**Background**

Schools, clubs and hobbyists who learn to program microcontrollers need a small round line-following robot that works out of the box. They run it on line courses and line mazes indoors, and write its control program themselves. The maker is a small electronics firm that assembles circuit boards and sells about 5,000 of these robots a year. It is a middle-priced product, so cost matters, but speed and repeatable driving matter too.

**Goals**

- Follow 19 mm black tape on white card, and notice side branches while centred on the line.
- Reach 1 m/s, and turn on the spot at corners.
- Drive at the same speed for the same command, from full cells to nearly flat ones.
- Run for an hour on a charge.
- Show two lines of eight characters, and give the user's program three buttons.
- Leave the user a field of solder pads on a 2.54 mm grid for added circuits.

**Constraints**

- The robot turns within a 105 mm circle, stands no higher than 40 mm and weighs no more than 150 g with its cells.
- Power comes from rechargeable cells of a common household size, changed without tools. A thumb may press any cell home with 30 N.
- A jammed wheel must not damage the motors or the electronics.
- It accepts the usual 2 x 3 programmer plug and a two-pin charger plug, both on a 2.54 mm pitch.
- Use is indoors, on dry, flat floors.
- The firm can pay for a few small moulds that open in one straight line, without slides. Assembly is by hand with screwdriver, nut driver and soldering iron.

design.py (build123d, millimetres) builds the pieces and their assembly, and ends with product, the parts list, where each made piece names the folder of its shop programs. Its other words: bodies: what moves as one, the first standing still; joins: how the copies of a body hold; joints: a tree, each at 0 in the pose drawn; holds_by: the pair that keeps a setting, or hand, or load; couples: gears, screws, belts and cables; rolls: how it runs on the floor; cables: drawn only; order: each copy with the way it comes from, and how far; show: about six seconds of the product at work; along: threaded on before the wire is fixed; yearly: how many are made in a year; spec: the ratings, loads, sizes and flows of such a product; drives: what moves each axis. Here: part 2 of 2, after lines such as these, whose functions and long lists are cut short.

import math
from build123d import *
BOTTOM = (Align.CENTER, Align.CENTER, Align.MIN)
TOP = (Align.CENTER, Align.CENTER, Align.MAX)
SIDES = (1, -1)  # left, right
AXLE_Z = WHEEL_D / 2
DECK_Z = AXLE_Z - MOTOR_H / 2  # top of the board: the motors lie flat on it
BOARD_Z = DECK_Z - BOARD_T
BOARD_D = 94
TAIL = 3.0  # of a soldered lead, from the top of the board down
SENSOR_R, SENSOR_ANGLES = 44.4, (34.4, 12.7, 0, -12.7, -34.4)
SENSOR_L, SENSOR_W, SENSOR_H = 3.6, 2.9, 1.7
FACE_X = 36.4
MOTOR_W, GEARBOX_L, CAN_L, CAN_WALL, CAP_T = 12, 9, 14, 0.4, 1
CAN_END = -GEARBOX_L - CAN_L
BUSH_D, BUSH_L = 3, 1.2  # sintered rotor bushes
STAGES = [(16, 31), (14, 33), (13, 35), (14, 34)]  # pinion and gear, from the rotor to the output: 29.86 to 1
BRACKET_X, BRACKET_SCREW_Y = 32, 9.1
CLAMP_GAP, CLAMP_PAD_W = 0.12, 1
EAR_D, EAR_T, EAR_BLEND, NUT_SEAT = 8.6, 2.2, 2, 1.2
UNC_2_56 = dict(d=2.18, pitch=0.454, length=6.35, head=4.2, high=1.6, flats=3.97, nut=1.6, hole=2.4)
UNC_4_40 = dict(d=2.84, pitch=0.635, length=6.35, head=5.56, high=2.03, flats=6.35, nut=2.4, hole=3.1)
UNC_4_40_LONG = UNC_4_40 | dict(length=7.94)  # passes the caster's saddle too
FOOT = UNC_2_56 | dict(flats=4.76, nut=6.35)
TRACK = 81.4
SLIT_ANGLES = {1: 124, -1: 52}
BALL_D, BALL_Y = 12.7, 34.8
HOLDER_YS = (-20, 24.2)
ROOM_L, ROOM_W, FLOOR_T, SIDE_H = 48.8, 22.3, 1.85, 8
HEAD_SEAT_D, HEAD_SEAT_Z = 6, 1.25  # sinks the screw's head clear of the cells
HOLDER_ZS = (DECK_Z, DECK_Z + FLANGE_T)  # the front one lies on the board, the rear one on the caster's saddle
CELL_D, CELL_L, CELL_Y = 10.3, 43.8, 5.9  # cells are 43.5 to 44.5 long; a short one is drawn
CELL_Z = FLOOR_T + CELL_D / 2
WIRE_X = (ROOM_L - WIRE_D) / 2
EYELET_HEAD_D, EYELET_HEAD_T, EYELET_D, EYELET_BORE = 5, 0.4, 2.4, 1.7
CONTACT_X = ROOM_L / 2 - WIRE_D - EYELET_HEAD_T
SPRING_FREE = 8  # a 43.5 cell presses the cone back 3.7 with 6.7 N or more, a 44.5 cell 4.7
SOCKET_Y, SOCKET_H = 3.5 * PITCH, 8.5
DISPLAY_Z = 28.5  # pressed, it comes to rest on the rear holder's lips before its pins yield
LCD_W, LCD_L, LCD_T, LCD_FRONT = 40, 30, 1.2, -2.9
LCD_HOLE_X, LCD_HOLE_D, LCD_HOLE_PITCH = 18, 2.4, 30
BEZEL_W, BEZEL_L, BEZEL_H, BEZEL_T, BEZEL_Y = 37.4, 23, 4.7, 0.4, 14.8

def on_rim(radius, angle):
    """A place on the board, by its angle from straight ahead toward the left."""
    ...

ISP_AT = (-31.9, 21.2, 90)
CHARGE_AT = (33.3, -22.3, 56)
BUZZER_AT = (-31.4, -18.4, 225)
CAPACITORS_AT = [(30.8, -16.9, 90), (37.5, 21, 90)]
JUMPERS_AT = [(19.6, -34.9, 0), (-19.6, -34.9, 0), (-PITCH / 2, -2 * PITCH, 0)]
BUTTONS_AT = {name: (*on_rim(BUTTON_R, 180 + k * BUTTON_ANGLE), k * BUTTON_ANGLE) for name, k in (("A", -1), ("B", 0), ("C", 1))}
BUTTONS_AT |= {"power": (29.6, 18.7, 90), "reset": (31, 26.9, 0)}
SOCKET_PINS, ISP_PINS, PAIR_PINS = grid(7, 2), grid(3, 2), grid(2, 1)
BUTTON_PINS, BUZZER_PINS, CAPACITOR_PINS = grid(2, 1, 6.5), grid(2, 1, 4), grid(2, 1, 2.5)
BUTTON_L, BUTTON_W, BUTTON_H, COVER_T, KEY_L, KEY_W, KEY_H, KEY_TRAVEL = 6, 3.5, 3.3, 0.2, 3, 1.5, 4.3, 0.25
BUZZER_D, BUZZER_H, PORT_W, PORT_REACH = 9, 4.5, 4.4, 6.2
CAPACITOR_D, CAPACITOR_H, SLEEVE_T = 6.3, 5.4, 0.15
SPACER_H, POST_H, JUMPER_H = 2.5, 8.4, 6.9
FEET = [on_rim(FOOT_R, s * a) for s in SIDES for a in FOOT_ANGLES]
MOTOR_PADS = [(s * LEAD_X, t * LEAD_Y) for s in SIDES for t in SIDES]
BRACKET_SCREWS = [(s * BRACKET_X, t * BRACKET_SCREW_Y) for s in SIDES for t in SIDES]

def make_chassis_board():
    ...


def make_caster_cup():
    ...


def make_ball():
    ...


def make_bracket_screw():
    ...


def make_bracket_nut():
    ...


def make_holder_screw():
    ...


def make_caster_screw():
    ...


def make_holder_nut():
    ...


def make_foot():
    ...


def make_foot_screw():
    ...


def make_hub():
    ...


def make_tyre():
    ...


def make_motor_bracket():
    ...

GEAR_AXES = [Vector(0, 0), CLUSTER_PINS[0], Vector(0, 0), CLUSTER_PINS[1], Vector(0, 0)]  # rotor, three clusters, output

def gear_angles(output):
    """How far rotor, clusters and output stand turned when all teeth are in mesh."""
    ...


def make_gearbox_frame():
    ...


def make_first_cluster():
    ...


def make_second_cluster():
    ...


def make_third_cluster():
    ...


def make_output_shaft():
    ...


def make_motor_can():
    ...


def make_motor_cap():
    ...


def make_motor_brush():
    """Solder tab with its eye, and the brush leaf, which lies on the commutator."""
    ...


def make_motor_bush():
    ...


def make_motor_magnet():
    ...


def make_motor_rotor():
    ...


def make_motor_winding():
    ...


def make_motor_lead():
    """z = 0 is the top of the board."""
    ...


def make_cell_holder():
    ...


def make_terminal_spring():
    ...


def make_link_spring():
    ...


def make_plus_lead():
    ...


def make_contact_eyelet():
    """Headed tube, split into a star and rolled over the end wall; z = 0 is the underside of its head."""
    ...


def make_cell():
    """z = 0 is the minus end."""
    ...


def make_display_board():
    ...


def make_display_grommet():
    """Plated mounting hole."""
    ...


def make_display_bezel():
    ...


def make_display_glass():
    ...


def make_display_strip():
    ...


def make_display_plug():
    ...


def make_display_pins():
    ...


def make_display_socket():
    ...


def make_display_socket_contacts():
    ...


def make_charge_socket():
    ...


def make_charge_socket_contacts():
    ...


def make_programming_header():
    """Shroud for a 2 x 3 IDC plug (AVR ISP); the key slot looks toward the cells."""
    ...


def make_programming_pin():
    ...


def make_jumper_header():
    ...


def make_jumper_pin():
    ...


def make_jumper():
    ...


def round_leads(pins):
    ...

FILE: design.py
def make_buzzer():
    with BuildPart() as buzzer:
        with BuildSketch() as outline:
            Circle(BUZZER_D / 2)
            Rectangle(PORT_REACH, PORT_W, align=(Align.MIN, Align.CENTER))
            fillet([v for v in outline.vertices() if abs(abs(v.Y) - PORT_W / 2) < 0.01 and v.X < PORT_REACH - 1], 2)
        extrude(amount=BUZZER_H)
        fillet(buzzer.edges().group_by(Axis.Z)[-1], 0.2)
        with Locations((PORT_REACH, 0, BUZZER_H - 1.3)):  # sound port
            Box(5, PORT_W - 1, 1, mode=Mode.SUBTRACT)
        add(round_leads(BUZZER_PINS), mode=Mode.SUBTRACT)
    return buzzer.part


def make_buzzer_leads():
    return round_leads(BUZZER_PINS)


def make_capacitor():
    with BuildPart() as can:
        Cylinder(CAPACITOR_D / 2 - 3 * SLEEVE_T, CAPACITOR_H - SLEEVE_T, align=BOTTOM)
        add(round_leads(CAPACITOR_PINS))
    return can.part


def make_capacitor_sleeve():
    with BuildPart() as sleeve:
        Cylinder(CAPACITOR_D / 2, CAPACITOR_H, align=BOTTOM)
        fillet(sleeve.edges().group_by(Axis.Z)[-1], 0.6)
        with Locations((0, 0, 1.4)):  # crimp
            Torus(CAPACITOR_D / 2 + 0.45, 0.7, mode=Mode.SUBTRACT)
        Cylinder(CAPACITOR_D / 2 - 3 * SLEEVE_T, CAPACITOR_H - SLEEVE_T, align=BOTTOM, mode=Mode.SUBTRACT)
        Hole(2)
    return sleeve.part


def make_button():
    with BuildPart() as body:
        Box(BUTTON_L, BUTTON_W, BUTTON_H, align=BOTTOM)
        with Locations((0, 0, 2 - KEY_TRAVEL)):
            Box(KEY_L + 0.7, KEY_W + 0.7, BUTTON_H, align=BOTTOM, mode=Mode.SUBTRACT)
    return body.part


def make_button_frame():
    """Steel cover and the two legs."""
    with BuildPart() as frame:
        with BuildSketch(Plane.XY.offset(BUTTON_H)):
            Rectangle(BUTTON_L, BUTTON_W)
            Rectangle(KEY_L + 0.1, KEY_W + 0.1, mode=Mode.SUBTRACT)
            with GridLocations(BUTTON_L, 0, 2, 1):
                Rectangle(1.6, 2.2, mode=Mode.SUBTRACT)
        extrude(amount=COVER_T)
        with Locations(*[(x, y, -TAIL) for x, y in BUTTON_PINS]):
            Box(0.5, 0.7, TAIL + 1.2, align=BOTTOM)
    return frame.part


def make_button_key():
    with BuildPart() as key:
        with Locations((0, 0, 2)):
            Box(KEY_L, KEY_W, KEY_H - 2, align=BOTTOM)
            chamfer(key.edges().group_by(Axis.Z)[-1], 0.15)
            Box(KEY_L + 0.6, KEY_W + 0.6, BUTTON_H - 2, align=BOTTOM)
    return key.part


def make_reflectance_sensor():
    """Infrared emitter and phototransistor side by side, on four gull-wing leads; z = 0 lies on the board."""
    with BuildPart() as sensor:
        Box(SENSOR_W, SENSOR_L, SENSOR_H, align=BOTTOM)
        with Locations(*[(0, s * 0.9, SENSOR_H) for s in SIDES]):
            Box(1.9, 1.1, 0.3, align=TOP, mode=Mode.SUBTRACT)
        with BuildSketch(*[Plane.XZ.offset(s * 0.9) for s in SIDES]):
            Polygon((1.4, 0.7), (1.7, 0.7), (1.7, 0), (2.4, 0), (2.4, 0.15), (1.85, 0.15), (1.85, 0.85), (1.4, 0.85), align=None)
            mirror(about=Plane.YZ)
        extrude(amount=0.25, both=True)
    return sensor.part


# ---------------------------------------------------------------- places

def on_deck(x, y, angle=0, up=0):
    return Location((x, y, DECK_Z + up), (0, 0, angle))


def drive(side, out=0):
    """On the gearmotor's face, z along its shaft."""
    return Location(Plane((side * (FACE_X + out), 0, AXLE_Z), x_dir=(0, side, 0), z_dir=(side, 0, 0)))


def gear_place(side, k):
    return drive(side) * Location(GEAR_AXES[k], (0, 0, gear_angles(SLIT_ANGLES[side])[k]))


def wheel_place(side):
    return drive(side, TRACK / 2 - FACE_X) * Rot(0, 0, SLIT_ANGLES[side])


def end_wall(holder, end, slot, x):
    """On a cell's axis at x from the holder's middle, z looking into the holder."""
    return Location(Plane((end * x, HOLDER_YS[holder] + slot * CELL_Y, HOLDER_ZS[holder] + CELL_Z), x_dir=(0, -end, 0), z_dir=(-end, 0, 0)))


DISPLAY = Location((0, SOCKET_Y, DISPLAY_Z))
CASTER = Location((0, BALL_Y, BALL_D / 2))
HOLDERS = (0, 1)  # front, rear
PLUS_ENDS = [(h, end, -end) for h in HOLDERS for end in SIDES]  # holder, end, slot: the cells lie in alternate directions

if __name__ == "__main__":
    frame, can, cap, brush, bush, magnet = make_gearbox_frame(), make_motor_can(), make_motor_cap(), make_motor_brush(), make_motor_bush(), make_motor_magnet()
    rotor, winding, output = make_motor_rotor(), make_motor_winding(), make_output_shaft()
    first, second, third = make_first_cluster(), make_second_cluster(), make_third_cluster()
    hub, tyre, bracket, lead = make_hub(), make_tyre(), make_motor_bracket(), make_motor_lead()
    bracket_screw, bracket_nut, holder_nut = make_bracket_screw(), make_bracket_nut(), make_holder_nut()
    foot, foot_screw = make_foot(), make_foot_screw()
    holder, eyelet, cell = make_cell_holder(), make_contact_eyelet(), make_cell()
    terminal_spring, link_spring, plus_lead = make_terminal_spring(), make_link_spring(), make_plus_lead()
    grommet, strip, capacitor, sleeve = make_display_grommet(), make_display_strip(), make_capacitor(), make_capacitor_sleeve()
    header, header_pin, jumper, programming_pin = make_jumper_header(), make_jumper_pin(), make_jumper(), make_programming_pin()
    button, button_frame, key = make_button(), make_button_frame(), make_button_key()
    sensor = make_reflectance_sensor()
    assembly = Compound(children=[
        Location((0, 0, BOARD_Z)) * make_chassis_board(),  # Chassis board-1
        *[Location((x, y, BOARD_Z), (180, 0, 0)) * foot for x, y in FEET],  # Foot
        *[on_deck(x, y) * foot_screw for x, y in FEET],  # Foot screw
        CASTER * make_caster_cup(),  # Caster cup-1
        CASTER * make_ball(),  # Ball-1
        *[wheel_place(s) * hub for s in SIDES],  # Hub
        *[wheel_place(s) * tyre for s in SIDES],  # Tyre
        *[on_deck(s * BRACKET_X, 0, 90 - 90 * s, CLAMP_GAP) * bracket for s in SIDES],  # Motor bracket
        *[Location((x, y, BOARD_Z), (180, 0, 0)) * bracket_screw for x, y in BRACKET_SCREWS],  # Bracket screw
        *[on_deck(x, y, up=CLAMP_GAP + NUT_SEAT) * bracket_nut for x, y in BRACKET_SCREWS],  # Bracket nut
        *[drive(s) * frame for s in SIDES],  # Gearbox frame
        *[drive(s) * can for s in SIDES],  # Motor can
        *[drive(s) * cap for s in SIDES],  # Motor cap
        *[drive(s) * Rot(0, 0, a) * brush for s in SIDES for a in (0, 180)],  # Motor brush
        *[drive(s) * Rot(0, 0, a) * magnet for s in SIDES for a in (0, 180)],  # Motor magnet
        *[drive(s, z) * bush for s in SIDES for z in (-GEARBOX_L, CAN_END - BUSH_L / 2)],  # Motor bush
        *[gear_place(s, 0) * rotor for s in SIDES],  # Motor rotor
        *[gear_place(s, 0) * winding for s in SIDES],  # Motor winding
        *[gear_place(s, 1) * first for s in SIDES],  # First cluster
        *[gear_place(s, 2) * second for s in SIDES],  # Second cluster
        *[gear_place(s, 3) * third for s in SIDES],  # Third cluster
        *[gear_place(s, 4) * output for s in SIDES],  # Output shaft
        *[on_deck(x, y, math.copysign(90, -y)) * lead for x, y in MOTOR_PADS],  # Motor lead
        *[Location((0, y, z)) * holder for y, z in zip(HOLDER_YS, HOLDER_ZS)],  # Cell holder
        Location((0, HOLDER_YS[0], HOLDER_ZS[0] + HEAD_SEAT_Z)) * make_holder_screw(),  # Holder screw-1
        Location((0, HOLDER_YS[1], HOLDER_ZS[1] + HEAD_SEAT_Z)) * make_caster_screw(),  # Caster screw-1
        *[Location((0, y, BOARD_Z), (180, 0, 0)) * holder_nut for y in HOLDER_YS],  # Holder nut
        *[end_wall(h, 1, 1, WIRE_X) * terminal_spring for h in HOLDERS],  # Terminal spring
        *[end_wall(h, -1, -1, WIRE_X) * link_spring for h in HOLDERS],  # Link spring
        *[end_wall(h, 1, -1, WIRE_X) * plus_lead for h in HOLDERS],  # Plus lead
        *[end_wall(*end, CONTACT_X + EYELET_HEAD_T) * eyelet for end in PLUS_ENDS],  # Contact eyelet
        *[end_wall(*end, CONTACT_X - CELL_L) * Rot(0, 180, 0) * cell for end in PLUS_ENDS],  # Cell
        DISPLAY * make_display_board(),  # Display board-1
        DISPLAY * make_display_bezel(),  # Display bezel-1
        DISPLAY * make_display_glass(),  # Display glass-1
        *[DISPLAY * Pos(0, BEZEL_Y + s * (BEZEL_L / 2 - 1.8)) * strip for s in SIDES],  # Display strip
        *[DISPLAY * Pos(s * LCD_HOLE_X, 0) * grommet for s in SIDES],  # Display grommet
        DISPLAY * Pos(0, 0, -LCD_T - SPACER_H) * make_display_plug(),  # Display plug-1
        DISPLAY * make_display_pins(),  # Display pins-1
        on_deck(0, SOCKET_Y) * make_display_socket(),  # Display socket-1
        on_deck(0, SOCKET_Y) * make_display_socket_contacts(),  # Display socket contacts-1
        on_deck(*CHARGE_AT) * make_charge_socket(),  # Charge socket-1
        on_deck(*CHARGE_AT) * make_charge_socket_contacts(),  # Charge socket contacts-1
        on_deck(*ISP_AT) * make_programming_header(),  # Programming header-1
        *[on_deck(*ISP_AT) * Pos(*pin) * programming_pin for pin in ISP_PINS],  # Programming pin
        on_deck(*BUZZER_AT) * make_buzzer(),  # Buzzer-1
        on_deck(*BUZZER_AT) * make_buzzer_leads(),  # Buzzer leads-1
        *[on_deck(*at) * capacitor for at in CAPACITORS_AT],  # Capacitor
        *[on_deck(*at) * sleeve for at in CAPACITORS_AT],  # Capacitor sleeve
        *[on_deck(*at) * header for at in JUMPERS_AT],  # Jumper header
        *[on_deck(*at) * Pos(*pin) * header_pin for at in JUMPERS_AT for pin in PAIR_PINS],  # Jumper pin
        *[on_deck(*at, up=SPACER_H) * jumper for at in JUMPERS_AT],  # Jumper
        *[on_deck(*at) * button for at in BUTTONS_AT.values()],  # Button
        *[on_deck(*at) * button_frame for at in BUTTONS_AT.values()],  # Button frame
        *[on_deck(*at) * key for at in BUTTONS_AT.values()],  # Button key
        *[Location((*on_rim(SENSOR_R, a), BOARD_Z), (180, 0, -a)) * sensor for a in SENSOR_ANGLES],  # Reflectance sensor
    ])


# ---------------------------------------------------------------- product

def copies(name, *numbers):
    return [f"{name}-{n}" for n in numbers]


def unit(name, parts, springs=()):
    """The parts of one bought unit, each with its finish, material and grams."""
    return {piece: {"bought": name, "finish": finish, "material": material, "grams": grams} | ({"flexible": True} if piece in springs else {})
            for piece, (finish, material, grams) in parts.items()}


def fastener(name, size, male):
    end = -size["length"] if male else size["nut"]
    return {"bought": name, "finish": "zinc steel", "material": "steel", "threads": [{"male": male, "d": size["d"], "pitch": size["pitch"], "from": [0, 0, 0], "to": [0, 0, end]}]}


UP, DOWN = [0, 0, 1], [0, 0, -1]
DRIVES = [(1, 1, "left"), (2, -1, "right")]  # copy number, side, name
TRAIN = [("rotor", "Motor rotor"), ("first cluster", "First cluster"), ("second cluster", "Second cluster"), ("third cluster", "Third cluster"), ("wheel", "Output shaft")]
DISPLAY_PARTS = ["Display board-1", "Display bezel-1", "Display glass-1", *copies("Display strip", 1, 2), *copies("Display grommet", 1, 2), "Display plug-1", "Display pins-1"]
SENSORS = copies("Reflectance sensor", 1, 2, 3, 4, 5)
SOLDERED = [  # leaded parts, lowest first: the copies that are soldered, and the rest of the unit
    *[([f"Button frame-{n}"], [f"Button-{n}", f"Button key-{n}"]) for n in range(1, 6)],
    (["Buzzer leads-1"], ["Buzzer-1"]),
    *[([f"Capacitor-{n}"], [f"Capacitor sleeve-{n}"]) for n in (1, 2)],
    *[(copies("Jumper pin", 2 * n - 1, 2 * n), [f"Jumper header-{n}"]) for n in (1, 2, 3)],
    (["Display socket contacts-1"], ["Display socket-1"]),
    (["Charge socket contacts-1"], ["Charge socket-1"]),
    (copies("Programming pin", *range(1, 7)), ["Programming header-1"])]


def gearmotor(n):
    single = ["Gearbox frame", "Motor can", "Motor cap", "Motor winding", *[piece for _, piece in TRAIN]]
    return [f"{piece}-{n}" for piece in single] + [c for piece in ("Motor brush", "Motor magnet", "Motor bush") for c in copies(piece, 2 * n - 1, 2 * n)]


def holder_steps(n, screw):
    parts = [f"{piece}-{n}" for piece in ("Cell holder", "Terminal spring", "Link spring", "Plus lead")] + copies("Contact eyelet", 2 * n - 1, 2 * n)
    return [{"put": parts, "from": UP, "travel": 25},
            {"put": [screw], "from": UP, "travel": 25},
            {"put": [f"Holder nut-{n}"], "from": DOWN, "travel": 10}]


def drive_steps(n, side):
    pair = (2 * n - 1, 2 * n)
    leads = [{"put": [f"Motor lead-{k}"], "from": [0, way, 0], "travel": 5} for k, way in zip(pair, SIDES)]  # soldered in the tabs' eyes first; they enter the board with the motor
    return [{"group": f"wheel {n}", "steps": [{"put": [f"Hub-{n}"]}, {"put": [f"Tyre-{n}"], "from": [side, 0, 0], "travel": 12}]},
            {"group": f"drive {n}", "steps": [{"put": gearmotor(n)}, {"put": [f"@wheel {n}"], "from": [side, 0, 0], "travel": 15}, *leads]},
            {"put": [f"@drive {n}"], "from": UP, "travel": 30},
            {"put": [f"Motor bracket-{n}"], "from": UP, "travel": 25},
            {"put": copies("Bracket nut", *pair), "from": UP, "travel": 20},
            {"put": copies("Bracket screw", *pair), "from": DOWN, "travel": 12}]


product = {
    "name": "Line-following robot",
    "yearly": 5000,
    "pieces": {
        "Chassis board": {"folder": "chassis_board", "material": "FR4", "finish": "black plastic"},
        "Hub": {"folder": "hub", "material": "ABS", "finish": "white plastic"},
        "Tyre": {"folder": "tyre", "material": "silicone", "finish": "black rubber"},
        "Motor bracket": {"folder": "motor_bracket", "material": "ABS", "finish": "black plastic"},
        "Caster cup": {"folder": "caster_cup", "material": "PA6", "finish": "black plastic"},
        "Motor lead": {"folder": "motor_lead", "material": "copper", "finish": "tin"},
        "Ball": {"bought": "acetal ball 12.7 mm, ground", "finish": "white plastic", "material": "acetal (POM)", "grams": 1.5},
        "Cell": {"bought": "AAA cell NiMH 1.2 V 900 mAh", "finish": "#b4e06e plastic", "grams": 12},
        "Bracket screw": fastener("pan head screw #2-56 x 1/4, cross recess, locking patch", UNC_2_56, True),
        "Bracket nut": fastener("hex nut #2-56, small pattern", UNC_2_56, False),
        "Holder screw": fastener("pan head screw #4-40 x 1/4, cross recess, locking patch", UNC_4_40, True),
        "Caster screw": fastener("pan head screw #4-40 x 5/16, cross recess, locking patch", UNC_4_40_LONG, True),
        "Holder nut": fastener("hex nut #4-40", UNC_4_40, False),
        "Foot": fastener("hex spacer #2-56 x 1/4, 3/16 across flats, threaded through, black nylon", FOOT, False) | {"finish": "black plastic", "material": "PA6"},
        "Foot screw": fastener("pan head screw #2-56 x 1/4, cross recess, locking patch", UNC_2_56, True),
        "Reflectance sensor": {"bought": "reflective infrared sensor QRE1113GR", "finish": "black plastic", "material": "epoxy", "grams": 0.03},
        "Jumper": {"bought": "shorting block 2.54 mm, closed top, 3 A", "finish": "#3f5cc4 plastic", "material": "PBT", "grams": 0.12},
        **unit(f"battery holder BH-421, 2 x AAA, PC pins; steel springs {SPRING_FREE} mm free, nickel on 10 um copper, 0.035 ohm each", {
            "Cell holder": ("black plastic", "PP", 3.4), "Terminal spring": ("nickel", "spring steel", 0.2), "Link spring": ("nickel", "spring steel", 0.23),
            "Plus lead": ("tin", "brass", 0.04), "Contact eyelet": ("nickel", "brass", 0.12)}, springs=("Terminal spring", "Link spring")),
        **unit("micro metal gearmotor 30:1, brushed DC motor 3 to 9 V 0.54 A with spur gearbox", {
            "Gearbox frame": ("brass", "brass", 2.2), "Motor can": ("zinc steel", "steel", 1.9), "Motor cap": ("black plastic", "PA6", 0.2),
            "Motor brush": ("tin", "phosphor bronze", 0.02), "Motor magnet": ("dark grey paint", "ferrite", 0.6), "Motor bush": ("bronze", "sintered bronze", 0.05),
            "Motor rotor": ("steel", "steel", 1.4), "Motor winding": ("copper", "copper", 0.75), "First cluster": ("steel", "steel", 0.17),
            "Second cluster": ("steel", "steel", 0.17), "Third cluster": ("steel", "steel", 0.2), "Output shaft": ("steel", "steel", 0.8)}),
        **unit("character LCD module 8 x 2, 5 V, with 2 x 7 plug", {
            "Display board": ("#129a56 plastic", "FR4", 2.9), "Display bezel": ("#2b2b2e paint", "steel", 2.8), "Display glass": ("#7f9e3c plastic", "glass", 4.9),
            "Display strip": ("grey rubber", "silicone", 0.14), "Display grommet": ("gold", "copper", 0.01), "Display plug": ("black plastic", "PBT", 0.3), "Display pins": ("tin", "brass", 0.9)}),
        **unit("socket 2 x 7, 2.54 mm", {"Display socket": ("black plastic", "PBT", 0.9), "Display socket contacts": ("tin", "phosphor bronze", 0.4)}),
        **unit("socket 1 x 2, 2.54 mm, 3 A", {"Charge socket": ("black plastic", "PBT", 0.13), "Charge socket contacts": ("tin", "phosphor bronze", 0.06)}),
        **unit("shrouded header 2 x 3, 2.54 mm", {"Programming header": ("black plastic", "PBT", 0.8), "Programming pin": ("gold", "brass", 0.04)}),
        **unit("pin header 1 x 2, 2.54 mm", {"Jumper header": ("black plastic", "PBT", 0.04), "Jumper pin": ("gold", "brass", 0.04)}),
        **unit("magnetic buzzer GT-0950RP3, 5 V, 9 mm", {"Buzzer": ("#2b2b2e plastic", "PPO", 0.7), "Buzzer leads": ("tin", "copper", 0.02)}),
        **unit("electrolytic capacitor 100 uF 16 V, 6.3 x 5", {"Capacitor": ("aluminium", "aluminium", 0.27), "Capacitor sleeve": ("black plastic", "PET", 0.03)}),
        **unit("tactile switch 6 x 3.5 x 4.3, 1.6 N, 12 V 50 mA", {"Button": ("black plastic", "PA6", 0.08), "Button frame": ("stainless steel", "steel", 0.05), "Button key": ("dark grey plastic", "PA6", 0.02)}),
    },
    "bodies": {
        "chassis": ["Chassis board-1"],
        **{f"{name} wheel": [f"Hub-{n}", f"Tyre-{n}", f"Output shaft-{n}"] for n, _, name in DRIVES},
        **{f"{name} rotor": [f"Motor rotor-{n}", f"Motor winding-{n}"] for n, _, name in DRIVES},
        **{f"{name} {body}": [f"{piece}-{n}"] for n, _, name in DRIVES for body, piece in TRAIN[1:4]},
        "ball": ["Ball-1"],
        **{f"{name} button": [f"Button key-{n}"] for n, name in enumerate(BUTTONS_AT, 1)},
    },
    "joins": [
        *[[lead, "Chassis board-1", "solder"] for leads, _ in SOLDERED for lead in leads],
        *[[f"Jumper-{(n + 1) // 2}", f"Jumper pin-{n}", "press"] for n in range(1, 7)],  # the jumper's spring clip grips the pins and pulls off by hand
        ["Display pins-1", "Display socket contacts-1", "press"],  # plugged into spring contacts; it is pulled out to change the rear cells
        *[[sensor, "Chassis board-1", "solder"] for sensor in SENSORS],
        ["Ball-1", "Caster cup-1", "snap"],
        *[[f"Hub-{n}", f"Output shaft-{n}", "press"] for n in (1, 2)],  # the flat carries the torque
        *[[f"Tyre-{n}", f"Hub-{n}", "press"] for n in (1, 2)],  # stretched 2.3 % over the rim and its rib, and drawn unstretched
        *[[f"Motor lead-{n}", "Chassis board-1", "solder"] for n in (1, 2, 3, 4)],
        *[[f"Motor lead-{n}", f"Motor brush-{brush}", "solder"] for n, brush in ((1, 1), (2, 2), (3, 4), (4, 3))],
        *[[f"{wire}-{n}", "Chassis board-1", "solder"] for wire in ("Terminal spring", "Plus lead") for n in (1, 2)],
        *[[f"Cell-{n}", f"Cell holder-{(n + 1) // 2}", "snap"] for n in (1, 2, 3, 4)],
    ],
    "joints": [
        *[{"name": f"{name} {body}", "type": "hinge", "on": "chassis", "moves": f"{name} {body}", "at": list(gear_place(side, k).position), "axis": [1, 0, 0]}
          for _, side, name in DRIVES for k, (body, _) in reversed(list(enumerate(TRAIN)))],
        {"name": "ball", "type": "ball", "on": "chassis", "moves": "ball", "at": list(CASTER.position), "axis": [1, 0, 0]},  # it rolls without end about every axis, not only this one
        # A finger presses each key, and the snap dome inside the switch returns it
        *[{"name": f"{name} button", "type": "slide", "on": "chassis", "moves": f"{name} button", "at": [x, y, DECK_Z + KEY_H], "axis": DOWN, "range": [0, KEY_TRAVEL], "holds_by": "hand"}
          for name, (x, y, _) in BUTTONS_AT.items()],
    ],
    "couples": [{"follows": f"{name} {TRAIN[k][0]}", "drive": f"{name} {TRAIN[k + 1][0]}", "ratio": -STAGES[k][1] / STAGES[k][0], "between": [f"{TRAIN[k][1]}-{n}", f"{TRAIN[k + 1][1]}-{n}"]}
                for n, _, name in DRIVES for k in (3, 2, 1, 0)],
    # Straight on 9.25 V: 680 rpm free and 42 mN m stalled at the wheel; 600 rpm is 1 m/s, with about 2 mN m left behind the motor's fuse
    "drives": [{"joint": f"{name} wheel", "by": [f"Motor can-{n}", f"Motor rotor-{n}"], "rated": 0.01, "peak": 0.042, "speed": 3600} for n, _, name in DRIVES],
    "rolls": {"along": [0, -1, 0], "wheels": [[f"{name} wheel", f"Tyre-{n}"] for n, _, name in DRIVES] + [["ball.turn", "Ball-1"]]},
    # Rails: VBAT   four cells in series, 3.5 to 6 V behind 0.39 ohm (cells 0.16, springs 0.14, fuse, transistors and tracks 0.09), through the reverse-polarity and power transistors:
    #               0.4 A running, at most 1.9 A with one motor stalled and 3.7 A with both, which is the converter's limit. This resettable fuse holds 1.1 A and trips by 2.2 A
    #        VLATCH the power latch, from the cells through a diode onto 22 uF, 1 mA: neither a sag nor a knocked cell lets it go
    #        VBST   boost converter, 9.25 V, 1.2 A from charged cells (1.25 V each): motor driver, and the five infrared emitters in series (20 mA). A full-speed reversal dips it to 6.5 V
    #        VCC    linear regulator, 5 V, 0.06 A, from VBST through a diode onto 100 uF, which bridges a dip or a break of 7 ms: ATmega328P, display, sensors, buzzer
    # Left and right motor: the two bridges of a TB6612FNG (1.2 A each, 0.54 A at stall), by PD5/PD6 and PD3/PB3, through two motor leads
    #               and a resettable fuse each, which holds 0.14 A, trips by 0.34 A and has at most 6.5 ohm
    # Reflectance sensors: PC0 to PC4; buttons A, B, C: PB1, PB4, PB5; buzzer: PB2; display: its 2 x 7 plug
    # Each press of the power button switches VBAT, VBST and VCC on or off, and reset puts the driver on standby. No brakes, encoders or harness: the board's tracks reach everything
    "cables": [],
    "order": [
        {"put": ["Chassis board-1"]},
        {"put": SENSORS, "from": DOWN, "travel": 8},  # placed and reflowed with the board's other surface-mount parts
        *[{"put": leads + rest, "from": UP, "travel": 15} for leads, rest in SOLDERED],
        {"put": copies("Foot screw", 1, 2, 3, 4), "from": UP, "travel": 15},  # before the rear holder, which covers two of them
        {"put": copies("Foot", 1, 2, 3, 4), "from": DOWN, "travel": 10},
        {"put": ["Caster cup-1"], "from": UP, "travel": 15},
        *holder_steps(1, "Holder screw-1"), *holder_steps(2, "Caster screw-1"),
        {"put": ["Ball-1"], "from": DOWN, "travel": 15},  # after the rear nut, whose driver needs the room
        *drive_steps(1, 1), *drive_steps(2, -1),
        {"put": copies("Jumper", 1, 2, 3), "from": UP, "travel": 12},
        *[{"put": [f"Cell-{n}"], "from": UP, "travel": 20} for n in (1, 2, 3, 4)],
        {"put": DISPLAY_PARTS, "from": UP, "travel": 15},
    ],
    "show": [
        {"move": {"power button": KEY_TRAVEL}, "seconds": 0.3},
        {"move": {"power button": 0, "B button": KEY_TRAVEL}, "light": True, "seconds": 0.3},
        {"move": {"B button": 0}, "seconds": 0.2},
        {"move": {"roll": -40}, "seconds": 1},
        {"move": {"roll": 200}, "seconds": 3},
        {"move": {"roll": 150}, "seconds": 1},
    ],
    "spec": {"grams": 133, "size": [None, BOARD_D, None], "volts": 4.8,  # 85 g and four 12 g cells
             "loads": [{"on": "Cell-4", "newtons": 30, "way": DOWN},  # a thumb pressing a cell home: in its middle, and at its end
                       {"on": "Cell-3", "newtons": 30, "way": DOWN, "at": [-19, HOLDER_YS[1] - CELL_Y, HOLDER_ZS[1] + FLOOR_T + CELL_D]}]},
}
